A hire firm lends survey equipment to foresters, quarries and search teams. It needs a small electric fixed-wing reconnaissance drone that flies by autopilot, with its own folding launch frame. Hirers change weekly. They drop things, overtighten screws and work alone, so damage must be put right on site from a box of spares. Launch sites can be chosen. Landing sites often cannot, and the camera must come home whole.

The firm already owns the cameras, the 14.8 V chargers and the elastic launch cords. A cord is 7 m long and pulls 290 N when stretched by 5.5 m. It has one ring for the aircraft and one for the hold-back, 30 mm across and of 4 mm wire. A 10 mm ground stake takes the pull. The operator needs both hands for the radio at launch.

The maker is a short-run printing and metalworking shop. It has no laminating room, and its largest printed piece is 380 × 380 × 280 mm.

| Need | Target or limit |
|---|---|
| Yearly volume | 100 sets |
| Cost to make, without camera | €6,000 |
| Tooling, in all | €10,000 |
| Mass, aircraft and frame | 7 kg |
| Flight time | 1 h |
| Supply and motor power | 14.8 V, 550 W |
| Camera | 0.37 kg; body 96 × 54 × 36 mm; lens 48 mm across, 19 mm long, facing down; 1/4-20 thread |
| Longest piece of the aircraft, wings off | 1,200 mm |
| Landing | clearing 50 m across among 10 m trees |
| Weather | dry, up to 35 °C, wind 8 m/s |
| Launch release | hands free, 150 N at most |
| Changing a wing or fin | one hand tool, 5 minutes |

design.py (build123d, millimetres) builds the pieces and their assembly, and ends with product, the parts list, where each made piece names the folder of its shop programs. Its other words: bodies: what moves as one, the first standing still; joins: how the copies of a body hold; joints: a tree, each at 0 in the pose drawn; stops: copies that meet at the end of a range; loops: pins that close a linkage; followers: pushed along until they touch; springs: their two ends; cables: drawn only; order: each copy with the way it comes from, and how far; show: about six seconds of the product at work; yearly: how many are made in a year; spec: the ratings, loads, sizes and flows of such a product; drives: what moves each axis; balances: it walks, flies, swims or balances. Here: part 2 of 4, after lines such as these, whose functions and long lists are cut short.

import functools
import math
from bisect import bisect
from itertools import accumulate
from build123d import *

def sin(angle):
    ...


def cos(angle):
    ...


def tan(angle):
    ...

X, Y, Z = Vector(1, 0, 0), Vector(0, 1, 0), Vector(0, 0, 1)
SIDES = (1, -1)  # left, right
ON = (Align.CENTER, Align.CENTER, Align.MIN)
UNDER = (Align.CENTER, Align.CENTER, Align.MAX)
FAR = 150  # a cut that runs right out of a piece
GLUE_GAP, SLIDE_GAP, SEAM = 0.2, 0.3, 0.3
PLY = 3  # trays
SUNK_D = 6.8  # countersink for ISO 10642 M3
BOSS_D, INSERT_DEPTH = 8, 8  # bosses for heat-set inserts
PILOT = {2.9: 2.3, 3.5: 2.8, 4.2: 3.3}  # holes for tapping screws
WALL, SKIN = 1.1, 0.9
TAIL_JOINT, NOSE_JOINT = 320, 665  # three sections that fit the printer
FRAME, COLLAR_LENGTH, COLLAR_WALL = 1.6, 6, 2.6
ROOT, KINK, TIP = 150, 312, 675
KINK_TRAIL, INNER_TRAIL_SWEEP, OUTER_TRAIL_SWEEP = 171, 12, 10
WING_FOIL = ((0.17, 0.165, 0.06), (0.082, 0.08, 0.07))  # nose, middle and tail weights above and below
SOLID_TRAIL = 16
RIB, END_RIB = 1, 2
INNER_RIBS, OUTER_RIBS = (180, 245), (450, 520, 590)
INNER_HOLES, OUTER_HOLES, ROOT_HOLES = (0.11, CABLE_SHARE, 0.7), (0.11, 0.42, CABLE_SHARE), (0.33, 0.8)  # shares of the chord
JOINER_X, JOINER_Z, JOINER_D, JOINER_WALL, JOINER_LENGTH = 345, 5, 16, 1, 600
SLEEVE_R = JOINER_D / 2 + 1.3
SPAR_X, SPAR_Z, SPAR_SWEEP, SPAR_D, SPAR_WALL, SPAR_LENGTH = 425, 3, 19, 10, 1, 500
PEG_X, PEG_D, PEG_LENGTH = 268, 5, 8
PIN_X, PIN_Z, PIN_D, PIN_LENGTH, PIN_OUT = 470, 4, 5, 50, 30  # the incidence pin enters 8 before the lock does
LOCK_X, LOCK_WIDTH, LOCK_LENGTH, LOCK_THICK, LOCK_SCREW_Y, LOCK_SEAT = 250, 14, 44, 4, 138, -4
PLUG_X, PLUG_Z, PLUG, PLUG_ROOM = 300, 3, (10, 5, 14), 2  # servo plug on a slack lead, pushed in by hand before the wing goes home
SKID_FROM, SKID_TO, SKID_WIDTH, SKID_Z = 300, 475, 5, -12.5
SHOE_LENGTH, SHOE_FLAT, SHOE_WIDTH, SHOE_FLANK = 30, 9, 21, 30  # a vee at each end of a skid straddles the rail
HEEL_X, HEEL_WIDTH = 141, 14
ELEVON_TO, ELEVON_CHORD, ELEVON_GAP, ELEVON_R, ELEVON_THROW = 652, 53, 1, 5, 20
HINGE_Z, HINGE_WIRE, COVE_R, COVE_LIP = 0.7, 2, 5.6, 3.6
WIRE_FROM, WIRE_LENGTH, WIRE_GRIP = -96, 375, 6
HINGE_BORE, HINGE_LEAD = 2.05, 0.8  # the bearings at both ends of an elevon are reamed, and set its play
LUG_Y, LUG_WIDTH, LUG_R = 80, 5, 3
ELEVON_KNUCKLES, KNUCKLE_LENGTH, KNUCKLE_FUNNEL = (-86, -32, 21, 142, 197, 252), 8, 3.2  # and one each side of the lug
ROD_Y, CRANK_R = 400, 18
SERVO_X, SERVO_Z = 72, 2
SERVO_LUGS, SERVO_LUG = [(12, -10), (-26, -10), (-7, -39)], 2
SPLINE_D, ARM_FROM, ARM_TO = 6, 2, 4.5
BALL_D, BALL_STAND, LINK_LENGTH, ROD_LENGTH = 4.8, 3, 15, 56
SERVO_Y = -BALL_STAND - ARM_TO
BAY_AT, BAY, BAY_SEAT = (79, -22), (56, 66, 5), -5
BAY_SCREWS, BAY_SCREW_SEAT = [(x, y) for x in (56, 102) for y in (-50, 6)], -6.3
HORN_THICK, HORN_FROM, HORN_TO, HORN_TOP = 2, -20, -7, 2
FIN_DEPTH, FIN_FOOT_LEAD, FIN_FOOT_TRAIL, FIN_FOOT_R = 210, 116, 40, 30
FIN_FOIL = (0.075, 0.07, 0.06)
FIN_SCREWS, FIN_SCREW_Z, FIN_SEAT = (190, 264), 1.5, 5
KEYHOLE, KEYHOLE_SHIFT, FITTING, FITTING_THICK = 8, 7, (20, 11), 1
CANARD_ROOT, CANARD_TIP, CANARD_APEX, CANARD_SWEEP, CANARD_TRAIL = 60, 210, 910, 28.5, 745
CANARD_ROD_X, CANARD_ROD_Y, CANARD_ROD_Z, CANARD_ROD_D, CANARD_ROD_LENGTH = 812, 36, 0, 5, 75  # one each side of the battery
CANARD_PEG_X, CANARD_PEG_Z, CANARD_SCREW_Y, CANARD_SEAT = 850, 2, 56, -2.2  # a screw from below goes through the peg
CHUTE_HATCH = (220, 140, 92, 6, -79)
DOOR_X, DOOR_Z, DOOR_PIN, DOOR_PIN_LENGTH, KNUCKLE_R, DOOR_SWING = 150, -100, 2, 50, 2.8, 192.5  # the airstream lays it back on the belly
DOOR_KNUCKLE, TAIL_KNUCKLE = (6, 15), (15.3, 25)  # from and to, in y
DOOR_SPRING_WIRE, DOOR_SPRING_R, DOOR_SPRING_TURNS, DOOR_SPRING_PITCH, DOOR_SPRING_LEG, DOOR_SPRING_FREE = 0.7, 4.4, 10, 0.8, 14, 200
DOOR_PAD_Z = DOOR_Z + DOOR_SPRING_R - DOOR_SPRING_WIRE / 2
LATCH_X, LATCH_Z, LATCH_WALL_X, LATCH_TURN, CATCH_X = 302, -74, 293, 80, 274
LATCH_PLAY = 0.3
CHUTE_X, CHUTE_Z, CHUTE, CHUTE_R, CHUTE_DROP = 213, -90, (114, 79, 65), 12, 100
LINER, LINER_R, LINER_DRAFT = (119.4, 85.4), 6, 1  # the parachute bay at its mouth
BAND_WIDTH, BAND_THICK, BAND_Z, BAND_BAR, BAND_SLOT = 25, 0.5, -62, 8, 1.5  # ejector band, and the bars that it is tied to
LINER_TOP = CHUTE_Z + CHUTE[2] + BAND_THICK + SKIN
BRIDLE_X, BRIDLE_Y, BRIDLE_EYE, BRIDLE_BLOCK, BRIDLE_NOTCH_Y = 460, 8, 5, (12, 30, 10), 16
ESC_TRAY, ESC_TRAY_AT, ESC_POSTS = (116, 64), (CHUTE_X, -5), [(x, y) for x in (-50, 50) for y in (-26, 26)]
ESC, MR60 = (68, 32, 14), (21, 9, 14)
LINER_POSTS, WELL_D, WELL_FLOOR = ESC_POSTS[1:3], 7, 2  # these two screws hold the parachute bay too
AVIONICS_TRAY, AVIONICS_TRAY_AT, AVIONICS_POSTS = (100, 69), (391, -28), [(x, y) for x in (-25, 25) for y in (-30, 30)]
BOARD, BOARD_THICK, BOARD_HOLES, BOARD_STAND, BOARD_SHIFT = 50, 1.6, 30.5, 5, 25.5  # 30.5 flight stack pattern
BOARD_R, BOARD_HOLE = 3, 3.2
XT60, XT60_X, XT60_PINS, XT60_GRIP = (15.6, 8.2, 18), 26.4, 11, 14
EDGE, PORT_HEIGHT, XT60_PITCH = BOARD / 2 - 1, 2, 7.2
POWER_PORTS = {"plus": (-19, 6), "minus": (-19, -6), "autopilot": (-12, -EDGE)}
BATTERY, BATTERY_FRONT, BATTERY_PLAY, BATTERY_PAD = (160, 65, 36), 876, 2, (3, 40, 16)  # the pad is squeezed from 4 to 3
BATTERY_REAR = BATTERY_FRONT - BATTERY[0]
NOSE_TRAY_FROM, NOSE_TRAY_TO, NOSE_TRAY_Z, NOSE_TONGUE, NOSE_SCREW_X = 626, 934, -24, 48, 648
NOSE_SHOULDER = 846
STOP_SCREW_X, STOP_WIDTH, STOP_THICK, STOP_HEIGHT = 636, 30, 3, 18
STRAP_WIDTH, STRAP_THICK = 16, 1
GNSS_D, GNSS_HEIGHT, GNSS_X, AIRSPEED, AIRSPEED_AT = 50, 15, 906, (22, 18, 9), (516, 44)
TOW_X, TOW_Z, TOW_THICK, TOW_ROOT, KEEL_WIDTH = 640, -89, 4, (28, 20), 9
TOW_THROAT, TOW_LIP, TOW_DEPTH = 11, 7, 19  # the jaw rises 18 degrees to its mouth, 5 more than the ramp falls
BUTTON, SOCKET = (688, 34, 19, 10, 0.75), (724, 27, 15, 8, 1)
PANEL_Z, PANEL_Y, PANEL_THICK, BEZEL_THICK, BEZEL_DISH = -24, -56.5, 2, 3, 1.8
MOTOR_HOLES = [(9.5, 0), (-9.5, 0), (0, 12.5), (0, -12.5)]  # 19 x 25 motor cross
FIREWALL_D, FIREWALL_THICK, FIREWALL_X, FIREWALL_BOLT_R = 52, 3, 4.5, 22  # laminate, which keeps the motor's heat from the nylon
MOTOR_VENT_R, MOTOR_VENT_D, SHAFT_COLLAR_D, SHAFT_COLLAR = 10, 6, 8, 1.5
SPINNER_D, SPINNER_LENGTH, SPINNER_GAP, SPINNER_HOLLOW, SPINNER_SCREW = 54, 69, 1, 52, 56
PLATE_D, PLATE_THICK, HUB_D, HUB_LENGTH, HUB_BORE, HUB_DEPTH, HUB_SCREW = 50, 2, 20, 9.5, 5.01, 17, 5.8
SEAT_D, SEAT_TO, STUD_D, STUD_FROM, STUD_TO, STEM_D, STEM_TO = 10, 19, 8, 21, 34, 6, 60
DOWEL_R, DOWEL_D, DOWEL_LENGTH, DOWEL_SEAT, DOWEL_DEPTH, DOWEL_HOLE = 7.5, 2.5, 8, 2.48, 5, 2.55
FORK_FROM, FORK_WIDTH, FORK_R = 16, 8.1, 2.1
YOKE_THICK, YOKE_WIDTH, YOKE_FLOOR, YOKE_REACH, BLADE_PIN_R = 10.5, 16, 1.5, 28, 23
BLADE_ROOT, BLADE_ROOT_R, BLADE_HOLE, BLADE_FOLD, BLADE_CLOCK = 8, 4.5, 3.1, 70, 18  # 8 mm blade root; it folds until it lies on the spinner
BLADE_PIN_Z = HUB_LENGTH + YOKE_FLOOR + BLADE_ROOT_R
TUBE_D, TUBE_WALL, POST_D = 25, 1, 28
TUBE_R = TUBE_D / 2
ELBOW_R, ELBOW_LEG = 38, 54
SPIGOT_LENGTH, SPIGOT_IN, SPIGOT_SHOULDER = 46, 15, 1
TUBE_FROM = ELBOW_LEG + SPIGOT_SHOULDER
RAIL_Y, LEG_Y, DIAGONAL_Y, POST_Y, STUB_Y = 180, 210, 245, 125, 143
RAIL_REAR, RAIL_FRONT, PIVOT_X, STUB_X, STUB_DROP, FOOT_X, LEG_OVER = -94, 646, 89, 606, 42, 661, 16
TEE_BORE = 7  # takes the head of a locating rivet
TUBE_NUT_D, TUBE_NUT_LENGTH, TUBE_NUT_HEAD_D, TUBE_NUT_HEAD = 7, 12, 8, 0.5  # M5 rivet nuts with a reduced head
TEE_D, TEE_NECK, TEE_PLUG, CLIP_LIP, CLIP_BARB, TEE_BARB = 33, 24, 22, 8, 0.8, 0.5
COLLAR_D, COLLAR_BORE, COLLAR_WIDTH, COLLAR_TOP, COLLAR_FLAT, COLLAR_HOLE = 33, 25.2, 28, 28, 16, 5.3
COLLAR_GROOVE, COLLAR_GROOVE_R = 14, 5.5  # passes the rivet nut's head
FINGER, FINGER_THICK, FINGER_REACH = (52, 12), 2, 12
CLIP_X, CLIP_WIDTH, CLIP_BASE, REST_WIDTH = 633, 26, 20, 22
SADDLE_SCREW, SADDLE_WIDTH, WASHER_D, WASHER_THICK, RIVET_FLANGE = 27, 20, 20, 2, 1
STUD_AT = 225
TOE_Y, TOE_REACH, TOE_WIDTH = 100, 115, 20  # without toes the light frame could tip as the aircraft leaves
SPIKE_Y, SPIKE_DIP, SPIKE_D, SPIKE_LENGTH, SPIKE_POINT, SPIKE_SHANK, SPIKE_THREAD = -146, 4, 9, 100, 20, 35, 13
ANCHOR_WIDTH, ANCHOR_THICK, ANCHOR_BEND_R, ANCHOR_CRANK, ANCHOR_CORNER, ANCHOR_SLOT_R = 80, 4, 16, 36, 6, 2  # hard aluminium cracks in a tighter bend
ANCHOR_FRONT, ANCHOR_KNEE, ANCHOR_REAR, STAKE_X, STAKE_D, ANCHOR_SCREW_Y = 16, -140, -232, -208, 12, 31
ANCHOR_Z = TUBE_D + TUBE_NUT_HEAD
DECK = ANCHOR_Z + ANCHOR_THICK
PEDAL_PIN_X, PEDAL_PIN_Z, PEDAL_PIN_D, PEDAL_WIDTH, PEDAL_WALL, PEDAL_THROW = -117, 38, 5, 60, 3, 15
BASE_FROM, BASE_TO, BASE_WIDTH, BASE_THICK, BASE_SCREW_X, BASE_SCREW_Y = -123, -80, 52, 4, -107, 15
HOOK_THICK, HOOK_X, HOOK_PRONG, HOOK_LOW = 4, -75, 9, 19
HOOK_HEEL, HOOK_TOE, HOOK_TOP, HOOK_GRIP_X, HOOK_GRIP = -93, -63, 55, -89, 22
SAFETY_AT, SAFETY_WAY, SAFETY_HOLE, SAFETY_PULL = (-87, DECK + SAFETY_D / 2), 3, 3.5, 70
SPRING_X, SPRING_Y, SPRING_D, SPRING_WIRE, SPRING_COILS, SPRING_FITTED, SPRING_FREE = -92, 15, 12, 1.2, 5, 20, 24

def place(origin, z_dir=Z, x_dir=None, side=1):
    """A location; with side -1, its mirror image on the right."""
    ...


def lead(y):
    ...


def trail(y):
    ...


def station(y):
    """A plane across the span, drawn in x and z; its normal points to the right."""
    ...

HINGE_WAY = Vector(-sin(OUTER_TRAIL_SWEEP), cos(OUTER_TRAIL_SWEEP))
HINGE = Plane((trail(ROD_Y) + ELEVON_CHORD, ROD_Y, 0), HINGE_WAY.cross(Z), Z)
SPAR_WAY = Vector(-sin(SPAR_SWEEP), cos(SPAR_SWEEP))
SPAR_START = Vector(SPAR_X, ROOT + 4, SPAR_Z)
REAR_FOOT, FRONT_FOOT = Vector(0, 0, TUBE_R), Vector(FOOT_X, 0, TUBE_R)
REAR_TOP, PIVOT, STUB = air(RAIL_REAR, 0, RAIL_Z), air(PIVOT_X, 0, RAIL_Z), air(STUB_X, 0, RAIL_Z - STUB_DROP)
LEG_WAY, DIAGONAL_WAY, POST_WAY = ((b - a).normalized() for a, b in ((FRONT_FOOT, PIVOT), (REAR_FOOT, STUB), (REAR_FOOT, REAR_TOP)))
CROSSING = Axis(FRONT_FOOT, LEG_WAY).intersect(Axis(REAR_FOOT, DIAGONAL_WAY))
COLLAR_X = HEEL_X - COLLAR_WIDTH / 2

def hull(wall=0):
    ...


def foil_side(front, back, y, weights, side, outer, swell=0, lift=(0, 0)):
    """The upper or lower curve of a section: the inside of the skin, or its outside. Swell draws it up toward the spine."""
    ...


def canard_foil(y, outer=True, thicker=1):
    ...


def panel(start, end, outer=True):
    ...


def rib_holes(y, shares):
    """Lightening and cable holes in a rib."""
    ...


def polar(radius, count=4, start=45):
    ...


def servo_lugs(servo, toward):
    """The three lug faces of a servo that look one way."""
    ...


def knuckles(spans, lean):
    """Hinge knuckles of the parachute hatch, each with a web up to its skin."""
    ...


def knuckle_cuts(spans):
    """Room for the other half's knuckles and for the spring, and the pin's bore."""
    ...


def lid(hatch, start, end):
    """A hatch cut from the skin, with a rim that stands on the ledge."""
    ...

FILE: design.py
def make_parachute_hatch():
    x, length, *rest = CHUTE_HATCH
    latch_top = LATCH_Z - ARM_FROM + LATCH_PLAY
    with BuildPart() as floor:
        with Locations(*[(CHUTE_X, y, CHUTE_Z) for y in (-16, 16)]):  # ribs that carry the pack
            Box(CHUTE[0] + 4, 4, 20, align=UNDER)
        with Locations((CHUTE_X + (LINER[0] - SKIN) / 2, 0, CHUTE_HATCH[4] - SLIDE_GAP)):  # wall that keeps the cloth from the latch
            Box(SKIN, CHUTE_HATCH[2] - FRAME, 30, align=UNDER)
            with Locations((0, BRIDLE_NOTCH_Y)):
                Box(2 * SKIN, BRIDLE_EYE, 16, mode=Mode.SUBTRACT)
        with Locations((DOOR_X + 10, 0, DOOR_PAD_Z + 2)):  # pad for spring and knuckles
            Box(18, 2 * DOOR_KNUCKLE[1] - 2, 20, align=UNDER)
        with Locations((CATCH_X + 2, 0, latch_top + 2)):
            Box(5, 12, 30, align=UNDER)
        add(hull(WALL / 2), mode=Mode.INTERSECT)
    with BuildPart() as rear_rim:  # left off, so that nothing stands in the pack's way
        with Locations((DOOR_X, 0, CHUTE_HATCH[4] + 1)):
            Box(6, CHUTE[1] + 1, 30, align=UNDER)
        add(hull(FRAME), mode=Mode.INTERSECT)
    with BuildPart() as hatch:
        add(lid((x - 1, length - 2, *rest), -1, TAIL_JOINT))
        add(rear_rim.part, mode=Mode.SUBTRACT)
        add(floor.part)
        add(knuckles(DOOR_KNUCKLE, 1))
        with BuildSketch(Plane.YZ.offset(CATCH_X - 0.5)):  # catch, with ramps for the arm that swings under it
            with Locations((0, latch_top)):
                Polygon((-6, 1), (-3, 0), (3, 0), (6, 1), (6, 3), (-6, 3), align=None)
        extrude(amount=12)
        with Locations((x + length / 2, BRIDLE_NOTCH_Y, CHUTE_Z)):  # notch for the bridle
            Box(20, BRIDLE_EYE, 20, align=UNDER, mode=Mode.SUBTRACT)
        add(knuckle_cuts(TAIL_KNUCKLE), mode=Mode.SUBTRACT)
    return hatch.part


def make_parachute_bay():
    """A smooth box that widens to its mouth, which fills the hatch's ledge. Taking it out bares the motor controller."""
    mouth, wells = CHUTE_HATCH[4], [(x, y, ESC_TRAY_AT[1]) for x, y in LINER_POSTS]
    with BuildPart() as bay:
        for inset, mode in ((0, Mode.ADD), (SKIN, Mode.SUBTRACT)):
            with BuildSketch(Plane.XY.offset(mouth)):
                RectangleRounded(LINER[0] - 2 * inset, LINER[1] - 2 * inset, LINER_R - inset)
            extrude(amount=LINER_TOP - inset - mouth, taper=LINER_DRAFT, mode=mode)
        with Locations(*wells):
            Cylinder(WELL_D / 2 + WALL, ESC_TRAY_AT[1] - LINER_TOP, align=UNDER)
            Hole(1.7)
            with Locations((0, 0, -WELL_FLOOR)):
                Cylinder(WELL_D / 2, 30, align=UNDER, mode=Mode.SUBTRACT)
        with BuildSketch(Plane.XZ):  # a bar for the band in each side
            with Locations((0, BAND_Z)), GridLocations(0, BAND_BAR + BAND_SLOT, 1, 2):
                SlotOverall(BAND_WIDTH + 2, BAND_SLOT)
        extrude(amount=LINER[1], both=True, mode=Mode.SUBTRACT)
    return bay.part


def make_hatch_spring():
    height = DOOR_SPRING_TURNS * DOOR_SPRING_PITCH
    coil = Edge.make_helix(DOOR_SPRING_PITCH, height, DOOR_SPRING_R, center=(0, 0, -height / 2))
    with BuildPart() as spring:
        with BuildSketch(Plane(coil @ 0, z_dir=coil % 0)):
            Circle(DOOR_SPRING_WIRE / 2)
        sweep(path=coil, is_frenet=True)
        with Locations(place(coil @ 0 + Y * 0.2, -Y), place(coil @ 1 - Y * 0.2, Y)):  # legs
            Cylinder(DOOR_SPRING_WIRE / 2 - 0.02, DOOR_SPRING_LEG + 0.2, align=ON)
    return spring.part


def make_bezel(fitting):
    _, length, height, thread, _ = fitting
    with BuildPart() as bezel:
        with BuildSketch():
            SlotOverall(length, height)
        extrude(amount=BEZEL_THICK)
        fillet(bezel.faces().sort_by(Axis.Z)[-1].edges(), 0.8)
        with Locations((0, 0, BEZEL_THICK)):
            CounterBoreHole((thread + SLIDE_GAP) / 2, thread / 2 + 1.8, BEZEL_DISH)
    return bezel.part


def make_button_bezel():
    return make_bezel(BUTTON)


def make_socket_bezel():
    return make_bezel(SOCKET)


def tray(size, screws=(), windows=(), slots=()):
    """A plywood tray: screw holes, windows (x, y, length, width), and slots for a strap (x, y)."""
    with BuildPart() as plate:
        with BuildSketch():
            RectangleRounded(*size, 4)
            for x, y in screws:
                with Locations((x, y)):
                    Circle(1.7, mode=Mode.SUBTRACT)
            for x, y, length, width in windows:
                with Locations((x, y)):
                    RectangleRounded(length, width, 4, mode=Mode.SUBTRACT)
            for x, y in slots:
                with Locations((x, y)):
                    Rectangle(STRAP_WIDTH + 2, 3, mode=Mode.SUBTRACT)
        extrude(amount=PLY)
    return plate.part


BOARD_SCREWS = [(way * BOARD_SHIFT + x, y) for way in (1, -1) for x, y in polar(BOARD_HOLES / math.sqrt(2))]


def make_controller_tray():
    return tray(ESC_TRAY, ESC_POSTS, [(way * 22, 0, 16, 20) for way in (1, -1)], [(0, side * (ESC[1] / 2 + 1.5)) for side in SIDES])


def make_avionics_tray():
    return tray(AVIONICS_TRAY, AVIONICS_POSTS + BOARD_SCREWS, [(-BOARD_SHIFT / 2 - 5, 0, 38, 20)])


def make_nose_tray():
    """The battery's floor. It slides in from behind with the radios under it and the satellite receiver on its tongue."""
    with BuildPart() as plate:
        with BuildSketch():
            for end, width in ((NOSE_SHOULDER, BATTERY[1]), (NOSE_TRAY_TO, NOSE_TONGUE)):
                with Locations(((NOSE_TRAY_FROM + end) / 2 - NOSE_SCREW_X, 0)):
                    RectangleRounded(end - NOSE_TRAY_FROM, width, 6)
            with Locations((GNSS_X - NOSE_SCREW_X, 0)):
                RectangleRounded(26, 26, 4, mode=Mode.SUBTRACT)
            with Locations((STOP_SCREW_X - NOSE_SCREW_X, 0)):
                Circle(2.25, mode=Mode.SUBTRACT)
        extrude(amount=PLY)
        with Locations((0, 0, PLY)):
            CounterSinkHole(1.7, SUNK_D / 2, counter_sink_angle=90)
    return plate.part


def make_battery_stop():
    reach = BATTERY_REAR - BATTERY_PAD[0] - STOP_SCREW_X
    with BuildPart() as stop:
        with BuildSketch(Plane.XZ):
            Polygon((-8, 0), (reach, 0), (reach, STOP_HEIGHT), (reach - 10, STOP_HEIGHT), (-8, 2 * STOP_THICK), align=None)
        extrude(amount=STOP_WIDTH / 2, both=True)
        with Locations((0, 0, STOP_THICK)):
            Box(2 * (reach - STOP_THICK), STOP_WIDTH - 2 * STOP_THICK, STOP_HEIGHT, align=ON, mode=Mode.SUBTRACT)
        with Locations((reach - STOP_THICK / 2, 0)):
            Box(STOP_THICK, BATTERY_PAD[1], STOP_HEIGHT, align=ON)
        Hole(2.25)
    return stop.part


def make_board():
    with BuildPart() as board:
        with BuildSketch():
            RectangleRounded(BOARD, BOARD, BOARD_R)
            with GridLocations(BOARD_HOLES, BOARD_HOLES, 2, 2):
                Circle(BOARD_HOLE / 2, mode=Mode.SUBTRACT)
        extrude(amount=BOARD_THICK)
    return board.part


def make_autopilot_board():
    return make_board()


def make_power_board():
    with BuildPart() as board:
        add(make_board())
        with Locations(POWER_PORTS["plus"], POWER_PORTS["minus"]):
            Hole(3.75 / 2)
        with Locations(*[(XT60_PINS, side * XT60_PITCH / 2) for side in SIDES]):
            Hole(2.7 / 2)
    return board.part


def cranked(front, knee, rear, drop, angle, radius, thick):
    """The side view of a strap with two opposite bends: its underside is at 0 in front, and at -drop behind."""
    mid = thick / 2
    with BuildSketch(Plane.XZ) as side:
        with BuildLine():
            FilletPolyline((front, mid), (knee, mid), (knee - drop / tan(angle), mid - drop), (rear, mid - drop), radius=radius + mid)
        trace(line_width=thick)
    return side.sketch


def make_tow_hook():
    """The slack ring lies in its throat on the ramp, and drops off to the rear once the aircraft has overflown the cord. The holes key the glue."""
    half, depth = TOW_ROOT[0] / 2, TOW_ROOT[1]
    with BuildPart() as hook:
        with BuildSketch(Plane.XZ):
            with BuildLine():
                FilletPolyline((-half, depth), (half, depth), (half, -1), (2, -TOW_DEPTH), (-half, -TOW_LIP - 6), (-half, -TOW_LIP), (-2, -TOW_THROAT),
                               (-2, -0.5), (-half, -0.5), radius=2, close=True)
            make_face()
            with Locations(*[(way * half / 2, depth / 2) for way in (1, -1)]):
                Circle(3, mode=Mode.SUBTRACT)
        extrude(amount=TOW_THICK / 2, both=True)
    return hook.part


# ---------------------------------------------------------------- Wings, fins, canards

def tube(d, wall, length):
    with BuildPart() as piece:
        with BuildSketch():
            Circle(d / 2)
            Circle(d / 2 - wall, mode=Mode.SUBTRACT)
        extrude(amount=length)
    return piece.part


def other_hand(piece):
    with BuildPart() as mirrored:
        mirror(piece, Plane.XZ)
    return mirrored.part


def on_hinge(x, y, z):
    return HINGE.from_local_coords((x, y, z))


def hinge_section(y):
    """A plane square to the elevon's hinge, drawn in x and z from the hinge; its normal points inboard."""
    return Plane(on_hinge(0, y, HINGE_Z), HINGE.x_dir, -HINGE_WAY)


def on_wire(y):
    return place(on_hinge(0, y, HINGE_Z), HINGE_WAY)


def wire_at(y):
    """Where the hinge wire passes a station of the span."""
    return on_wire((y - ROD_Y) / cos(OUTER_TRAIL_SWEEP))


SPAR = place(SPAR_START, SPAR_WAY)
WIRE, WIRE_ENTRY = on_wire(WIRE_FROM), on_wire(WIRE_FROM + WIRE_LENGTH - WIRE_GRIP)
KINK_PEG = place((PEG_X, KINK, SPAR_Z), SPAR_WAY)


@functools.cache
def make_left_inner_wing():
    with BuildPart() as room:
        add(panel(ROOT, KINK, False))
        with Locations(*[(JOINER_X, y, 0) for y in INNER_RIBS]):
            Box(4 * FAR, RIB, FAR, mode=Mode.SUBTRACT)
        with Locations(place((JOINER_X, ROOT, JOINER_Z), Y)):
            Cylinder(SLEEVE_R, KINK - ROOT, align=ON, mode=Mode.SUBTRACT)
        with Locations(place((PIN_X, ROOT, PIN_Z), Y)):
            Cylinder(PIN_D / 2 + 2, PIN_LENGTH - PIN_OUT + 2, align=ON, mode=Mode.SUBTRACT)
        with Locations((LOCK_X, ROOT, LOCK_THICK / 2)):
            Box(LOCK_WIDTH + 3, LOCK_LENGTH + 3, LOCK_THICK + 3, mode=Mode.SUBTRACT)
        with Locations(WIRE):  # lug for the hinge wire
            Cylinder(LUG_R, 24, mode=Mode.SUBTRACT)
    with BuildPart() as wing:
        add(panel(ROOT, KINK))
        with Locations(((SKID_FROM + SKID_TO) / 2, RAIL_Y, SKID_Z)):  # skid that runs on the rail
            Box(SKID_TO - SKID_FROM, SKID_WIDTH, 8, align=ON)
        with BuildSketch(Plane.YZ.offset(SKID_FROM), Plane.YZ.offset(SKID_TO - SHOE_LENGTH)):
            with Locations((RAIL_Y, SKID_Z)):
                lip = -(SHOE_WIDTH - SHOE_FLAT) / 2 * tan(SHOE_FLANK)
                half = [(SHOE_FLAT / 2, 0), (SHOE_WIDTH / 2, lip), (SHOE_WIDTH / 2 + WALL, lip), (SHOE_WIDTH / 2 + WALL, 6)]
                Polygon(*half, *[(-y, z) for y, z in reversed(half)], align=None)
        extrude(amount=SHOE_LENGTH)
        with Locations((HEEL_X + 5, RAIL_Y, -1.5)):  # heel that sits against the collar
            Box(10, HEEL_WIDTH, 4)
        add(room.part, mode=Mode.SUBTRACT)
        for y, shares in ((ROOT, ROOT_HOLES), *((y, INNER_HOLES) for y in (*INNER_RIBS, KINK))):
            extrude(rib_holes(y, shares), amount=END_RIB + 1, both=True, mode=Mode.SUBTRACT)
        with Locations(place((JOINER_X, ROOT, JOINER_Z), Y)):
            Cylinder((JOINER_D + SLIDE_GAP) / 2, JOINER_LENGTH / 2 - ROOT + SLIDE_GAP, align=ON, mode=Mode.SUBTRACT)
            Cylinder(JOINER_D / 2 - 3, KINK - ROOT, align=ON, mode=Mode.SUBTRACT)
            Cone(JOINER_D / 2 + 0.8, JOINER_D / 2, 0.8, align=ON, mode=Mode.SUBTRACT)
        with Locations(place((PIN_X, ROOT, PIN_Z), Y)):
            Cylinder((PIN_D + GLUE_GAP) / 2, 2 * (PIN_LENGTH - PIN_OUT), mode=Mode.SUBTRACT)
        with Locations((LOCK_X, ROOT, LOCK_THICK / 2)):
            Box(LOCK_WIDTH + GLUE_GAP, LOCK_LENGTH, LOCK_THICK + GLUE_GAP, mode=Mode.SUBTRACT)
        with BuildSketch(station(ROOT)):  # the plug hangs free in this opening
            with Locations((PLUG_X, PLUG_Z)):
                RectangleRounded(PLUG[0] + 2 * PLUG_ROOM, PLUG[1] + 2 * PLUG_ROOM, PLUG_ROOM)
        extrude(amount=END_RIB + 1, both=True, mode=Mode.SUBTRACT)
        with Locations(SPAR):
            Cylinder((SPAR_D + GLUE_GAP) / 2, SPAR_LENGTH, align=ON, mode=Mode.SUBTRACT)
        with Locations(KINK_PEG):
            Cylinder((PEG_D + GLUE_GAP) / 2, 2 * PEG_LENGTH, mode=Mode.SUBTRACT)
        with Locations(WIRE):
            Cylinder(HINGE_BORE / 2, 20, align=ON, mode=Mode.SUBTRACT)
        with Locations(wire_at(KINK)):  # lead-in
            Cone(HINGE_WIRE / 2, HINGE_WIRE / 2 + HINGE_LEAD, 2 * HINGE_LEAD, mode=Mode.SUBTRACT)
    return wing.part


def bay_prism(inset=0, top=BAY_SEAT):
    """The servo bay's outline, from a height out through the lower skin."""
    with BuildPart() as prism:
        with BuildSketch(HINGE.offset(top)):
            with Locations(BAY_AT):
                RectangleRounded(BAY[0] - 2 * inset, BAY[1] - 2 * inset, BAY[2] - inset)
        extrude(amount=-20)
    return prism.part


def elevon_span(start, end):
    return Solid.make_box(4 * FAR, end - start, FAR, Plane((0, start, -FAR / 2)))


def cove(radius, lip):
    """The hollow in which the elevon's nose turns, and all behind it."""
    with BuildPart() as hollow:
        with BuildSketch(hinge_section(0)):
            Circle(radius)
            with Locations((lip - FAR / 2, 0)):
                Rectangle(FAR, 40)
        extrude(amount=2 * FAR, both=True)
    return hollow.part


@functools.cache
def make_left_outer_wing():
    with BuildPart() as room:
        add(panel(KINK, TIP, False))
        with Locations(*[(JOINER_X, y, 0) for y in OUTER_RIBS]):
            Box(4 * FAR, RIB, FAR, mode=Mode.SUBTRACT)
        with Locations(HINGE * Pos(COVE_R + RIB - FAR / 2, 0, 0)):  # rear spar, and the solid tip behind it
            Box(FAR, 4 * FAR, FAR, mode=Mode.SUBTRACT)
        with Locations(place(SPAR_START, SPAR_WAY, Z)):  # web from the spar to both skins
            Box(FAR, RIB, 2 * SPAR_LENGTH, align=ON, mode=Mode.SUBTRACT)
        add(bay_prism(-WALL, BAY_SEAT + 1.5), mode=Mode.SUBTRACT)
        with Locations(*[place((x, TIP, FIN_SCREW_Z), -Y) for x in FIN_SCREWS]):
            Cylinder(BOSS_D / 2 + 0.5, INSERT_DEPTH + 3, align=ON, mode=Mode.SUBTRACT)
    with BuildPart() as wing:
        add(panel(KINK, TIP))
        add(room.part, mode=Mode.SUBTRACT)
        add(cove(COVE_R, COVE_LIP) & elevon_span(KINK - 1, ELEVON_TO), mode=Mode.SUBTRACT)
        with BuildSketch(hinge_section(LUG_Y)):  # middle hinge lug
            Circle(LUG_R)
            with Locations((COVE_R / 2, 0)):
                Rectangle(COVE_R + 1, LUG_R + 1)
        extrude(amount=LUG_WIDTH / 2, both=True)
        with Locations(KINK_PEG * Pos(0, 0, 1)):
            Cylinder(PEG_D / 2, PEG_LENGTH, align=UNDER)
        add(bay_prism(), mode=Mode.SUBTRACT)
        add(bay_prism(2, BAY_SEAT + 2), mode=Mode.SUBTRACT)
        with Locations(*[on_hinge(x, y, BAY_SEAT) for x, y in BAY_SCREWS]):
            Cylinder(3.6, 7.5, align=ON)
            Cylinder(0.85, 6.3, align=ON, mode=Mode.SUBTRACT)
        for y, shares in ((KINK, INNER_HOLES[:2]), *((y, OUTER_HOLES) for y in OUTER_RIBS), (TIP, OUTER_HOLES[1:2])):
            extrude(rib_holes(y, shares), amount=END_RIB + 1, both=True, mode=Mode.SUBTRACT)
        with Locations(SPAR):
            Cylinder((SPAR_D + GLUE_GAP) / 2, SPAR_LENGTH + 1, align=ON, mode=Mode.SUBTRACT)
        with Locations(WIRE):
            Cylinder(HINGE_BORE / 2, WIRE_LENGTH + 20, align=ON, mode=Mode.SUBTRACT)
        with Locations(on_wire(LUG_Y)):  # the middle lug is left as sintered
            Cylinder((HINGE_WIRE + GLUE_GAP) / 2, 2 * LUG_WIDTH, mode=Mode.SUBTRACT)
        with Locations(WIRE_ENTRY):  # lead-in
            Cone(HINGE_WIRE / 2, HINGE_WIRE / 2 + HINGE_LEAD, 2 * HINGE_LEAD, mode=Mode.SUBTRACT)
        with Locations(place(on_hinge(-2, WIRE_FROM + WIRE_LENGTH, HINGE_Z), Z, HINGE.x_dir)):  # room for pliers; the fin keeps the wire in
            Box(12, 2 * WIRE_GRIP, 4, mode=Mode.SUBTRACT)
        with Locations(*[place((x, TIP, FIN_SCREW_Z), -Y) for x in FIN_SCREWS]):
            Cylinder(2.5, INSERT_DEPTH + 1, align=ON, mode=Mode.SUBTRACT)
    return wing.part

def wing_servo(side=1):
    return place(on_hinge(SERVO_X, SERVO_Y, SERVO_Z), HINGE_WAY, -HINGE.x_dir, side)


@functools.cache
def make_left_servo_cover():
    floor = BAY_SEAT - 1.5
    with BuildPart() as cover:
        add(panel(KINK, TIP))
        add(bay_prism(SEAM), mode=Mode.INTERSECT)
        with Locations(*servo_lugs(wing_servo(), -Z)):
            Cylinder(2.8, SERVO_Z - SERVO_LUG / 2 - floor, align=ON)
            Cylinder(0.85, 6, align=ON, mode=Mode.SUBTRACT)
        with BuildSketch(HINGE):  # slot for the arm
            with Locations((SERVO_X, SERVO_Y + (ARM_FROM + ARM_TO) / 2)):
                SlotOverall(22, 4.5)
        extrude(amount=-20, mode=Mode.SUBTRACT)
        with Locations(*[on_hinge(x, y, BAY_SCREW_SEAT) for x, y in BAY_SCREWS]):
            Cylinder(2.4, 10, align=UNDER, mode=Mode.SUBTRACT)
            Cylinder(1.2, 10, mode=Mode.SUBTRACT)
    return cover.part


HORN_Y = -BALL_STAND - HORN_THICK / 2


@functools.cache
def make_left_elevon():
    """Hollow and open at both ends; the wire runs in short knuckles, each with a funnel toward the tip."""
    stations = [*ELEVON_KNUCKLES, *(LUG_Y + way * (LUG_WIDTH / 2 + SLIDE_GAP + KNUCKLE_LENGTH / 2) for way in (1, -1))]
    chord = ELEVON_CHORD * cos(OUTER_TRAIL_SWEEP)
    wedge = math.degrees(math.asin((ELEVON_R - SKIN) / chord))
    shoulder = (-ELEVON_R * sin(wedge), ELEVON_R * cos(wedge))
    with BuildSketch(hinge_section(0)) as outline:
        with BuildLine():
            ThreePointArc(shoulder, (ELEVON_R, 0), (shoulder[0], -shoulder[1]))
            Polyline(shoulder, (-chord, SKIN - HINGE_Z), (-chord, -SKIN - HINGE_Z), (shoulder[0], -shoulder[1]))
        make_face()
    with BuildPart() as room:
        with BuildSketch(hinge_section(0)):
            with BuildLine():
                nose = CenterArc((0, 0), ELEVON_R - SKIN, -90 - wedge, 180 + 2 * wedge)
                Polyline(nose @ 1, (-44, -0.1), (-44, -1.1), nose @ 0)
            make_face()
        extrude(amount=2 * FAR, both=True)
        with Locations(HINGE * Pos(-14, HORN_Y, 0), HINGE * Pos(4.5, LUG_Y, 0)):  # blocks for horn and lug
            Box(18, LUG_WIDTH + 4, 20, mode=Mode.SUBTRACT)
        with Locations(*[HINGE * Pos(4.5, y, 0) for y in stations]):
            Box(18, KNUCKLE_LENGTH, 20, mode=Mode.SUBTRACT)
    with BuildPart() as elevon:
        extrude(outline.sketch, amount=2 * FAR, both=True)
        add(elevon_span(KINK + ELEVON_GAP, ELEVON_TO - ELEVON_GAP), mode=Mode.INTERSECT)
        add(room.part, mode=Mode.SUBTRACT)
        with BuildSketch(hinge_section(LUG_Y)):  # pocket for the middle lug
            Circle(LUG_R + 0.4)
            Polygon((0, -LUG_R - 0.4), (6, -5), (6, 5), (0, LUG_R + 0.4), align=None)
        extrude(amount=LUG_WIDTH / 2 + SLIDE_GAP, both=True, mode=Mode.SUBTRACT)
        with Locations(HINGE * Pos((HORN_FROM + HORN_TO) / 2, HORN_Y, HINGE_Z + HORN_TOP)):
            Box(HORN_TO - HORN_FROM + GLUE_GAP, HORN_THICK + GLUE_GAP, 20, align=UNDER, mode=Mode.SUBTRACT)
        with Locations(WIRE):
            Cylinder(HINGE_BORE / 2, WIRE_LENGTH, align=ON, mode=Mode.SUBTRACT)
        with Locations(*map(on_wire, sorted(stations)[1:-1])):  # the knuckles between the ends are left as sintered
            Cylinder((HINGE_WIRE + SLIDE_GAP) / 2, 3 * KNUCKLE_LENGTH, mode=Mode.SUBTRACT)
        with Locations(*[place(on_hinge(0, y + KNUCKLE_LENGTH / 2, HINGE_Z), HINGE_WAY) for y in stations]):
            Cone(HINGE_WIRE / 2, KNUCKLE_FUNNEL, KNUCKLE_LENGTH / 2, align=UNDER, mode=Mode.SUBTRACT)
    return elevon.part


def make_horn():
    with BuildPart() as horn:
        with BuildSketch(Plane.XZ):
            with BuildLine():
                eye = CenterArc((0, -CRANK_R), 3.5, -125, 160)
                Polyline(eye @ 1, (HORN_TO, -6.5), (HORN_TO, HORN_TOP), (HORN_FROM, HORN_TOP), (HORN_FROM, -6), eye @ 0)
            make_face()
            with Locations((0, -CRANK_R)):
                Circle(1.1, mode=Mode.SUBTRACT)
        extrude(amount=HORN_THICK / 2, both=True)
    return horn.part


def fin_section(z, outer):
    """The fin is flat toward the wing and convex outside."""
    front = lead(TIP) + (lead(TIP) - FIN_FOOT_LEAD) * z / FIN_DEPTH
    back = trail(TIP) + (trail(TIP) - FIN_FOOT_TRAIL) * z / FIN_DEPTH
    curve = foil_side(front, back, 0, FIN_FOIL, 1, outer)
    corners = [curve @ 1, *([Vector(back, 0, -SKIN), Vector(front - SKIN / 2, 0, -SKIN)] if outer else []), curve @ 0]
    return Plane((0, TIP + SKIN, z), X, Y) * Wire([curve, *(Edge.make_line(a, b) for a, b in zip(corners, corners[1:]))])


def fin_shoulder(out, sink):
    """The fin's top follows the wing tip's upper curve, and falls away outward."""
    curve = foil_side(lead(TIP), trail(TIP), TIP + out, WING_FOIL[0], 1, True, lift=(-sink, -sink))
    a, b = curve @ 1, curve @ 0
    corners = [a, a - X * FAR, a - X * FAR - Z * 2 * FAR, b + X * 5 - Z * 2 * FAR, b + X * 5 - Z * 10, b]
    return Wire([curve, *(Edge.make_line(p, q) for p, q in zip(corners, corners[1:]))])


def keyhole():
    with BuildSketch() as hole:
        with Locations((-KEYHOLE_SHIFT, 0)):
            Circle(KEYHOLE / 2)
        SlotCenterPoint((-KEYHOLE_SHIFT / 2, 0), (0, 0), 4.3)
    return hole.sketch


FITTING_SHIFT = -KEYHOLE_SHIFT / 2 - 0.5


@functools.cache
def make_left_fin():
    rake = math.degrees(math.atan2(FIN_DEPTH, lead(TIP) - FIN_FOOT_LEAD))
    with BuildPart() as room:
        add(Solid.make_loft([fin_section(z, False) for z in (-1, 12 - FIN_DEPTH)], ruled=True))
        with BuildSketch(station(TIP)):
            Polygon((trail(TIP) + 20, 0), (FIN_FOOT_TRAIL + 16, -FIN_DEPTH), (FIN_FOOT_LEAD - 8, -FIN_DEPTH), (lead(TIP) - 12, 0), align=None)
            with Locations(*[(x + FITTING_SHIFT, FIN_SCREW_Z) for x in FIN_SCREWS]):
                SlotOverall(FITTING[0] + 4, FITTING[1] + 4, mode=Mode.SUBTRACT)
            with Locations((147, -FIN_DEPTH / 2)):  # web
                Rectangle(FIN_DEPTH - 20, RIB, rotation=58, mode=Mode.SUBTRACT)
        extrude(amount=20, both=True, mode=Mode.INTERSECT)
    with BuildPart() as fin:
        add(Solid.make_loft([fin_section(z, True) for z in (16, -FIN_DEPTH)], ruled=True))
        add(Solid.make_loft([fin_shoulder(out, sink) for out, sink in ((-1, 0), (4, 0.9), (9, 5.5))]), mode=Mode.INTERSECT)
        with BuildSketch(station(TIP)):  # rounded toe
            toe = FIN_FOOT_LEAD - FIN_FOOT_R * tan(rake / 2) - 0.5
            with Locations((toe, FIN_FOOT_R - FIN_DEPTH + 0.1)):
                Polygon((0, 0), (0, -2 * FIN_FOOT_R), (2 * FIN_FOOT_R * sin(rake), -2 * FIN_FOOT_R * cos(rake)), align=None)
                Circle(FIN_FOOT_R + 0.3, mode=Mode.SUBTRACT)
        extrude(amount=20, both=True, mode=Mode.SUBTRACT)
        add(room.part, mode=Mode.SUBTRACT)
        for x in FIN_SCREWS:
            seat = Plane((x, TIP + FIN_SEAT, FIN_SCREW_Z), X, Y)
            with BuildSketch(seat):
                with Locations((FITTING_SHIFT, 0)):
                    SlotOverall(FITTING[0] + GLUE_GAP, FITTING[1] + GLUE_GAP)
            extrude(amount=10, mode=Mode.SUBTRACT)
            extrude(seat * keyhole(), amount=10, both=True, mode=Mode.SUBTRACT)
        with BuildSketch(station(TIP)):  # powder holes, covered by the wing tip
            with Locations((sum(FIN_SCREWS) / 2 + 8, -3), (FIN_SCREWS[0] + 18, -3)):
                SlotOverall(12, 5)
        extrude(amount=-2.5 * SKIN, mode=Mode.SUBTRACT)
    return fin.part


def make_fin_fitting():
    with BuildPart() as fitting:
        with BuildSketch():
            with Locations((FITTING_SHIFT, 0)):
                SlotOverall(*FITTING)
            add(keyhole(), mode=Mode.SUBTRACT)
        extrude(amount=FITTING_THICK)
    return fitting.part


@functools.cache
def make_left_canard():
    rod = place((CANARD_ROD_X, CANARD_ROD_Y, CANARD_ROD_Z), Y, X)
    with BuildPart() as room:
        add(Solid.make_loft([canard_foil(y, False) for y in (CANARD_ROOT + END_RIB, CANARD_TIP - END_RIB)], ruled=True))
        with Locations((CANARD_TRAIL, 0, 0)):
            Box(SOLID_TRAIL, 4 * FAR, FAR, mode=Mode.SUBTRACT)
        with Locations(rod):
            Box(CANARD_ROD_D + 3, FAR, CANARD_ROD_LENGTH + 2, align=ON, mode=Mode.SUBTRACT)
    with BuildPart() as canard:
        add(Solid.make_loft([canard_foil(y) for y in (CANARD_ROOT, CANARD_TIP)], ruled=True))
        add(room.part, mode=Mode.SUBTRACT)
        with Locations(place((CANARD_PEG_X, CANARD_ROOT, CANARD_PEG_Z), Y)):
            Cylinder(PEG_D / 2, PEG_LENGTH, align=UNDER)
        with Locations((CANARD_PEG_X, CANARD_SCREW_Y, CANARD_PEG_Z)):
            Cylinder(0.85, 2 * PEG_D, mode=Mode.SUBTRACT)
        with Locations(rod):
            Cylinder((CANARD_ROD_D + GLUE_GAP) / 2, CANARD_ROD_LENGTH + 0.5, align=ON, mode=Mode.SUBTRACT)
        with BuildSketch(station(CANARD_ROOT)):  # powder holes, covered by the root
            with Locations((CANARD_ROD_X - 14, 0), (CANARD_ROD_X + 18, 2)):
                SlotOverall(12, 4)
        extrude(amount=-END_RIB - 0.5, mode=Mode.SUBTRACT)
    return canard.part


def make_right_inner_wing():
    return other_hand(make_left_inner_wing())


def make_right_outer_wing():
    return other_hand(make_left_outer_wing())


def make_right_servo_cover():
    return other_hand(make_left_servo_cover())


def make_right_elevon():
    return other_hand(make_left_elevon())


def make_right_fin():
    return other_hand(make_left_fin())


def make_right_canard():
    return other_hand(make_left_canard())


def make_wing_joiner():
    return tube(JOINER_D, JOINER_WALL, JOINER_LENGTH)


def make_wing_spar():
    return tube(SPAR_D, SPAR_WALL, SPAR_LENGTH)


def make_canard_rod():
    return tube(CANARD_ROD_D, SPAR_WALL, CANARD_ROD_LENGTH)


def make_hinge_wire():
    with BuildPart() as wire:
        Cylinder(HINGE_WIRE / 2, WIRE_LENGTH, align=ON)
    return wire.part


def make_wing_lock():
    with BuildPart() as lock:
        with BuildSketch():
            RectangleRounded(LOCK_LENGTH, LOCK_WIDTH, 3)
            with Locations((LOCK_LENGTH / 4, 0)):  # keys the glue
                Circle(2.5, mode=Mode.SUBTRACT)
            with Locations((LOCK_SCREW_Y - ROOT, 0)):  # M4
                Circle(2, mode=Mode.SUBTRACT)
        extrude(amount=LOCK_THICK)
    return lock.part


# ---------------------------------------------------------------- Propeller drive: z runs aft along the shaft, x along the blades

def turned(*points):
    """A round piece about z, from its outline in radius and height."""
    with BuildPart() as piece:
        with BuildSketch(Plane.XZ):
            Polygon(*points, align=None)
        revolve(axis=Axis.Z)
    return piece.part


def make_firewall():
    with BuildPart() as firewall:
        with BuildSketch():
            Circle(FIREWALL_D / 2)
            Circle(5, mode=Mode.SUBTRACT)
            with Locations(*MOTOR_HOLES, *polar(FIREWALL_BOLT_R)):
                Circle(1.7, mode=Mode.SUBTRACT)
            with Locations(*polar(MOTOR_VENT_R)):
                Circle(MOTOR_VENT_D / 2, mode=Mode.SUBTRACT)
        extrude(amount=FIREWALL_THICK)
    return firewall.part


HUB_OUTLINE = [(PLATE_D / 2, 0), (PLATE_D / 2, PLATE_THICK), (HUB_D / 2, PLATE_THICK), (HUB_D / 2, HUB_LENGTH),
               (SEAT_D / 2 - 0.02, HUB_LENGTH), (SEAT_D / 2 - 0.02, SEAT_TO - 0.5), (SEAT_D / 2 - 0.52, SEAT_TO), (STUD_D / 2, SEAT_TO),
               (STUD_D / 2, STUD_TO - 1), (STEM_D / 2 - 0.02, STUD_TO), (STEM_D / 2 - 0.02, STEM_TO - 0.5), (STEM_D / 2 - 0.52, STEM_TO)]


def make_hub():
    with BuildPart() as hub:
        add(turned((0, 0), *HUB_OUTLINE, (0, STEM_TO)))
        Cylinder(HUB_BORE / 2, HUB_DEPTH, align=ON, mode=Mode.SUBTRACT)
        with Locations(place((0, 0, HUB_SCREW), Y)):  # M4 set screw
            Cylinder(2, HUB_D, align=ON, mode=Mode.SUBTRACT)
        with Locations((DOWEL_R, 0, HUB_LENGTH)):
            Hole(DOWEL_SEAT / 2, DOWEL_DEPTH)
    return hub.part


YOKE_SCREWS = [place((way * BLADE_PIN_R, way * YOKE_WIDTH / 2, BLADE_PIN_Z - HUB_LENGTH), Y * way) for way in (1, -1)]


def make_yoke():
    with BuildPart() as yoke:
        with BuildSketch():
            RectangleRounded(2 * YOKE_REACH, YOKE_WIDTH, 1)
        extrude(amount=YOKE_THICK)
        with BuildSketch(Plane.XY.offset(YOKE_FLOOR)):  # forks, whose floors stop the open blades
            with Locations(*[(way * YOKE_REACH, 0) for way in (1, -1)]):
                RectangleRounded(2 * (YOKE_REACH - FORK_FROM), FORK_WIDTH, FORK_R)
        extrude(amount=YOKE_THICK, mode=Mode.SUBTRACT)
        Hole(SEAT_D / 2)
        with Locations((DOWEL_R, 0)):
            Hole(DOWEL_HOLE / 2)
        with Locations(*YOKE_SCREWS):  # M3 in the far ear
            Hole(1.5)
            CounterSinkHole(BLADE_HOLE / 2, SUNK_D / 2, YOKE_WIDTH / 2, 90)
    return yoke.part


SPINNER_STEP, SPINNER_THREAD_R, SPINNER_SOCKET = SPINNER_D / 2 - 2.5, 10, STEM_TO + 1.5
SPINNER_ROOM = [(PLATE_D / 2 + 0.03, 0), (PLATE_D / 2 + 0.03, PLATE_THICK), (SPINNER_STEP, PLATE_THICK), (SPINNER_STEP, 16), (22.8, 30), (20.2, 42), (16.4, SPINNER_HOLLOW)]
YOKE_WINDOW, BLADE_WINDOW = (YOKE_WIDTH + 1, HUB_LENGTH + YOKE_THICK + 0.5), (BLADE_ROOT + 2, 33)  # width, depth


def ogive():
    """The spinner's full-shouldered outline, in radius and height."""
    shares = [sin(90 * k / 12) for k in range(13)]
    points = [(SPINNER_D / 2 * math.sqrt(1 - share ** 2.3), SPINNER_LENGTH * share) for share in shares]
    return Edge.make_spline(points, [(0, 1), (-1, 0)])


def make_spinner():
    outside = ogive()
    with BuildPart() as spinner:
        with BuildSketch(Plane.XZ):
            with BuildLine():
                add(outside)
                Polyline(outside @ 0, *SPINNER_ROOM, (STEM_D / 2, SPINNER_HOLLOW), (STEM_D / 2, SPINNER_SOCKET), (0, SPINNER_SOCKET), outside @ 1)
            make_face()
        revolve(axis=Axis.Z)
        for width, depth in (YOKE_WINDOW, BLADE_WINDOW):
            Box(2 * SPINNER_D, width, depth, align=ON, mode=Mode.SUBTRACT)
        with Locations(place((0, 0, SPINNER_SCREW), Y)):  # two M3 set screws, deep in their holes
            Cylinder(1.5, SPINNER_D, mode=Mode.SUBTRACT)
        with Locations(*[place((0, SPINNER_THREAD_R, SPINNER_SCREW), Y, side=side) for side in SIDES]):
            Cylinder(2, SPINNER_D, align=ON, mode=Mode.SUBTRACT)
    return spinner.part


# ---------------------------------------------------------------- Launch frame

def drilled_tube(length, through=(), one_wall=(), d=TUBE_D):
    """A frame tube along z. Holes through both walls are (z, diameter, way); so are those in one wall."""
    with BuildPart() as piece:
        add(tube(d, TUBE_WALL, length))
        for z, size, way in through:
            with Locations(place((0, 0, z), way)):
                Hole(size / 2)
        for z, size, way in one_wall:
            with Locations(place((0, 0, z), way)):
                Cylinder(size / 2, d, align=ON, mode=Mode.SUBTRACT)
    return piece.part


def cross_length(half):
    return 2 * (half - TUBE_FROM)


RAIL_FROM = RAIL_REAR + TUBE_FROM
LEG_CROSSING, DIAGONAL_CROSSING = (CROSSING - FRONT_FOOT).length - TUBE_FROM, (CROSSING - REAR_FOOT).length - TUBE_FROM
LEG_PIVOT = (PIVOT - FRONT_FOOT).length - TUBE_FROM
STUB_LENGTH = DIAGONAL_Y - TUBE_FROM - STUB_Y
BOLT_HOLE, RIVET_NUT_D, RIVET_D = 6.4, 9, 3.2
TUBES = {  # length, holes through, holes in one wall
    "rail": (RAIL_FRONT - RAIL_FROM, [(PIVOT_X - RAIL_FROM, BOLT_HOLE, Y)], [(COLLAR_X - RAIL_FROM, TUBE_NUT_D, -X)]),
    "leg": (LEG_PIVOT + LEG_OVER, [(LEG_PIVOT, BOLT_HOLE, Y), (LEG_CROSSING, BOLT_HOLE, Y)], [(LEG_CROSSING - SADDLE_SCREW, TUBE_NUT_D, Y)]),
    "diagonal": ((STUB - REAR_FOOT).length - 2 * TUBE_FROM, [], [(DIAGONAL_CROSSING, RIVET_NUT_D, -Y), (STUD_AT - TUBE_FROM, RIVET_D, -Y)]),
    "top tube": (cross_length(RAIL_Y), [], []),
    "rear foot tube": (cross_length(DIAGONAL_Y), [], [(cross_length(DIAGONAL_Y) / 2 + side * y, size, way) for side in SIDES for y, size, way in
                                                      ((ANCHOR_SCREW_Y, TUBE_NUT_D, X), (POST_Y, RIVET_D, Vector(POST_WAY.Z, POST_WAY.X)))]),
    "front foot tube": (cross_length(LEG_Y), [(cross_length(LEG_Y) / 2 + SPIKE_Y, BOLT_HOLE, X)], []),
    "stub": (STUB_LENGTH, [], []),
}
POST_LENGTH = (REAR_TOP - REAR_FOOT).length - 2 * TEE_NECK
POST_HOLES = [(z, 3.8, X) for z in (TEE_PLUG / 2, POST_LENGTH - TEE_PLUG / 2)]  # on the front side


def make_rail():
    return drilled_tube(*TUBES["rail"])


def make_leg():
    return drilled_tube(*TUBES["leg"])


def make_diagonal():
    return drilled_tube(*TUBES["diagonal"])


def make_top_tube():
    return drilled_tube(*TUBES["top tube"])


def make_rear_foot_tube():
    return drilled_tube(*TUBES["rear foot tube"])


def make_front_foot_tube():
    return drilled_tube(*TUBES["front foot tube"])


def make_stub():
    return drilled_tube(*TUBES["stub"])


def make_post():
    return drilled_tube(POST_LENGTH, one_wall=POST_HOLES, d=POST_D)


def make_elbow():
    with BuildPart() as elbow:
        with BuildLine() as path:
            FilletPolyline((-ELBOW_LEG, 0), (0, 0), (0, ELBOW_LEG), radius=ELBOW_R)
        with BuildSketch(Plane.YZ.offset(-ELBOW_LEG)):
            Circle(TUBE_R)
            Circle(TUBE_R - TUBE_WALL, mode=Mode.SUBTRACT)
        sweep(path=path.line)
    return elbow.part


SPIGOT_R, SPIGOT_BORE, SPIGOT_CHAMFER, SHOULDER_R = TUBE_R - TUBE_WALL - 0.15, 9.5, 0.5, TUBE_R - 0.2


def make_spigot():
    """Elbow and tube stop on its shoulder. Each U frame cures flat in a jig, whose pins through the bolt holes clock the tubes."""
    with BuildPart() as spigot:
        add(tube(2 * SPIGOT_R, SPIGOT_R - SPIGOT_BORE, SPIGOT_LENGTH))
        chamfer(spigot.edges().filter_by(GeomType.CIRCLE).group_by(SortBy.RADIUS)[-1], SPIGOT_CHAMFER)
        with Locations((0, 0, SPIGOT_IN)):
            add(tube(2 * SHOULDER_R, SHOULDER_R - SPIGOT_BORE, SPIGOT_SHOULDER))
    return spigot.part


SPIKE_AT = SPIGOT_IN + LEG_Y - ELBOW_LEG + SPIKE_Y


def make_spike_spigot():
    with BuildPart() as spigot:
        add(make_spigot())
        with Locations(place((0, 0, SPIKE_AT), X)):
            Hole(BOLT_HOLE / 2)
    return spigot.part


def clip_jaw(barb):
    """The tip of a clip's barb, and the end of its lead-in."""
    throat = TUBE_R - barb
    return [(throat, math.sqrt(TUBE_R ** 2 - throat ** 2)), (throat + 1.2, CLIP_LIP)]


def clip_mouth(barb):
    """What a snap clip leaves free, with its mouth toward +y: the tube's seat and a lead-in."""
    half = [*clip_jaw(barb), (TEE_D, CLIP_LIP), (TEE_D, TEE_D)]
    with BuildSketch() as mouth:
        Circle(TUBE_R)
        Polygon(*half, *[(-x, y) for x, y in reversed(half)], align=None)
    return mouth.sketch


TEE_PLUG_R, TEE_SCREW_Z = POST_D / 2 - TUBE_WALL - SLIDE_GAP / 2, -TEE_NECK - TEE_PLUG / 2
TEE_OUTLINE = [(TEE_PLUG_R - 1, -TEE_NECK - TEE_PLUG), (TEE_PLUG_R, 2 - TEE_NECK - TEE_PLUG), (TEE_PLUG_R, -TEE_NECK),
               (TEE_D / 2 - 1, -TEE_NECK), (TEE_D / 2, 1 - TEE_NECK), (TEE_D / 2, CLIP_LIP)]


def make_tee_clip():
    with BuildPart() as tee:
        add(turned((TEE_BORE / 2, -TEE_NECK - TEE_PLUG), *TEE_OUTLINE, (TEE_BORE / 2, CLIP_LIP)))
        extrude(Plane.XZ * clip_mouth(TEE_BARB), amount=TEE_D, both=True, mode=Mode.SUBTRACT)
        with Locations(place((0, 0, TEE_SCREW_Z), X)):
            Cylinder(PILOT[3.5] / 2, TEE_D, align=ON, mode=Mode.SUBTRACT)
    return tee.part


def ring_with_flat(outer, flat, reach):
    """A ring's outline, drawn out to a flat at y = reach."""
    with BuildSketch() as outline:
        Circle(outer / 2)
        with Locations((0, reach / 2)):
            RectangleRounded(flat, abs(reach), 1.5)
        fillet([v for v in outline.vertices() if abs(math.hypot(v.X, v.Y) - outer / 2) < 1e-6 and abs(abs(v.X) - flat / 2) < 1e-6], 5.5)
    return outline.sketch


def make_rail_clip():
    with BuildPart() as clip:
        with BuildSketch():
            add(ring_with_flat(TEE_D, CLIP_BASE, -TEE_NECK))
            add(clip_mouth(CLIP_BARB), mode=Mode.SUBTRACT)
        extrude(amount=CLIP_WIDTH)
        with Locations(place((0, -TEE_NECK, CLIP_WIDTH / 2), -Y)):
            Hole(PILOT[4.2] / 2, TEE_NECK)
    return clip.part


def make_collar():
    with BuildPart() as collar:
        with BuildSketch():
            add(ring_with_flat(COLLAR_D, COLLAR_FLAT, COLLAR_TOP))
            Circle(COLLAR_BORE / 2, mode=Mode.SUBTRACT)
            with Locations((0, COLLAR_GROOVE / 2)):
                RectangleRounded(COLLAR_GROOVE, COLLAR_GROOVE, COLLAR_GROOVE_R, mode=Mode.SUBTRACT)
        extrude(amount=COLLAR_WIDTH)
        with Locations(place((0, COLLAR_TOP, COLLAR_WIDTH / 2), Y)):
            Hole(COLLAR_HOLE / 2, COLLAR_TOP)
    return collar.part


def make_finger():
    with BuildPart() as finger:
        with BuildSketch():
            with Locations((FINGER_REACH, 0)):
                SlotOverall(*FINGER)
            Circle(COLLAR_HOLE / 2, mode=Mode.SUBTRACT)
        extrude(amount=FINGER_THICK)
    return finger.part


REST_SHELF = STUB_DROP - TEE_NECK


def make_rail_rest():
    """Sits on a stub, cradles the rail and carries its clip. x runs up the rail, z is square to it."""
    reach = CLIP_X - STUB_X
    with BuildPart() as rest:
        with BuildSketch(Plane.XZ):
            Circle(TUBE_R + 3.5)
            Polygon((-12, 0), (12, 0), (18, REST_SHELF - 6), (reach + 10, REST_SHELF - 6), (reach + 10, REST_SHELF),
                    (reach - CLIP_WIDTH / 2 - SLIDE_GAP, REST_SHELF), (reach - CLIP_WIDTH / 2 - SLIDE_GAP, STUB_DROP - 7), (-12, STUB_DROP - 7), align=None)
            Circle(TUBE_R + GLUE_GAP / 2, mode=Mode.SUBTRACT)
        extrude(amount=REST_WIDTH / 2, both=True)
        with Locations(place((0, 0, STUB_DROP), X)):
            Hole(TUBE_R)
        with Locations((reach, 0)):
            Hole(2.25)
    return rest.part


SADDLE_THICK = DIAGONAL_Y - LEG_Y - TUBE_D - RIVET_FLANGE


def make_saddle():
    """Lies on a leg, along x, and keeps the diagonal off it; the screw's tail is thinner."""
    with BuildPart() as saddle:
        with BuildSketch(Plane.XY.offset(TUBE_R - 4)):
            RectangleRounded(30, SADDLE_WIDTH, 3)
        extrude(amount=4 + SADDLE_THICK)
        with BuildSketch(Plane.XY.offset(TUBE_R - 4)):
            SlotCenterPoint((-SADDLE_SCREW / 2, 0), (0, 0), 14)
        extrude(amount=4 + WASHER_THICK)
        with Locations(place((0, 0, 0), X)):
            Hole(TUBE_R)
        Hole(BOLT_HOLE / 2)
        with Locations((-SADDLE_SCREW, 0)):
            Hole(COLLAR_HOLE / 2)
            Cylinder(TUBE_NUT_HEAD_D / 2 + SLIDE_GAP, TUBE_R + TUBE_NUT_HEAD, align=ON, mode=Mode.SUBTRACT)
    return saddle.part


def make_saddle_washer():
    with BuildPart() as washer:
        with Locations((0, 0, TUBE_R + WASHER_THICK)):
            Cylinder(WASHER_D / 2, TUBE_R, align=UNDER)
        with Locations(place((0, 0, 0), X)):
            Hole(TUBE_R)
        with Locations((0, 0, TUBE_R - 3.5)):
            Box(FAR, FAR, FAR, align=UNDER, mode=Mode.SUBTRACT)
        Hole(BOLT_HOLE / 2)
    return washer.part


SPACER_THICK = LEG_Y - RAIL_Y - TUBE_D


def make_pivot_spacer():
    return tube(WASHER_D, (WASHER_D - BOLT_HOLE) / 2, SPACER_THICK)


SPIKE_OUTLINE = [(2.3, -SPIKE_SHANK), (3, 0.7 - SPIKE_SHANK), (3, 0), (SPIKE_D / 2, 0), (SPIKE_D / 2, SPIKE_LENGTH - SPIKE_POINT), (0.6, SPIKE_LENGTH)]


def make_spike():
    return turned((0, -SPIKE_SHANK), *SPIKE_OUTLINE, (0, SPIKE_LENGTH))


def make_toe():
    """Lies on the ground ahead of the front foot tube, which it is bonded to."""
    with BuildPart() as toe:
        with BuildSketch(Plane.XZ):
            Polygon((0, 0), (6, 0), (6, -TUBE_R), (TOE_REACH, -TUBE_R), (TOE_REACH, 6 - TUBE_R), (30, 0), (8, TUBE_R + 3.5), (0, TUBE_R + 3.5), align=None)
            Circle(TUBE_R + GLUE_GAP / 2, mode=Mode.SUBTRACT)
        extrude(amount=TOE_WIDTH / 2, both=True)
    return toe.part


ANCHOR_CRANKED = (ANCHOR_FRONT, ANCHOR_KNEE, ANCHOR_REAR, ANCHOR_Z, ANCHOR_CRANK, ANCHOR_BEND_R, ANCHOR_THICK)
SKIRT_Y = PEDAL_WIDTH / 2 - PEDAL_WALL / 2
HOOK_SLOT = (HOOK_HEEL - 7, HOOK_TOE + 3)
ANCHOR_SLOTS = [(sum(HOOK_SLOT) / 2, 0, HOOK_SLOT[1] - HOOK_SLOT[0], HOOK_THICK + 1), *((-62, side * SKIRT_Y, 102, PEDAL_WALL + 2) for side in SIDES)]  # x, y, length, width
BASE_SCREWS = [(BASE_SCREW_X, side * BASE_SCREW_Y) for side in SIDES]
ANCHOR_HOLES = [*((0, side * ANCHOR_SCREW_Y, 5.5) for side in SIDES), *((x, y, 4.5) for x, y in BASE_SCREWS), (STAKE_X, 0, STAKE_D)]


def make_anchor_strap():
    with BuildPart() as strap:
        extrude(cranked(*ANCHOR_CRANKED), amount=ANCHOR_WIDTH / 2, both=True)
        ends = strap.edges().filter_by(Axis.Z).group_by(Axis.X)
        fillet(ends[0] + ends[-1], ANCHOR_CORNER)
        with BuildSketch():
            for x, y, d in ANCHOR_HOLES:
                with Locations((x, y)):
                    Circle(d / 2)
            for x, y, length, width in ANCHOR_SLOTS:
                with Locations((x, y)):
                    RectangleRounded(length, width, ANCHOR_SLOT_R)
        extrude(amount=2 * TUBE_D, both=True, mode=Mode.SUBTRACT)
    return strap.part


PEDAL_PIN = place((PEDAL_PIN_X, 0, PEDAL_PIN_Z), Y, X)
SAFETY = place((SAFETY_AT[0], 0, SAFETY_AT[1]), Y, X)
SPRING_SEATS = [(SPRING_X, side * SPRING_Y, DECK + BASE_THICK) for side in SIDES]
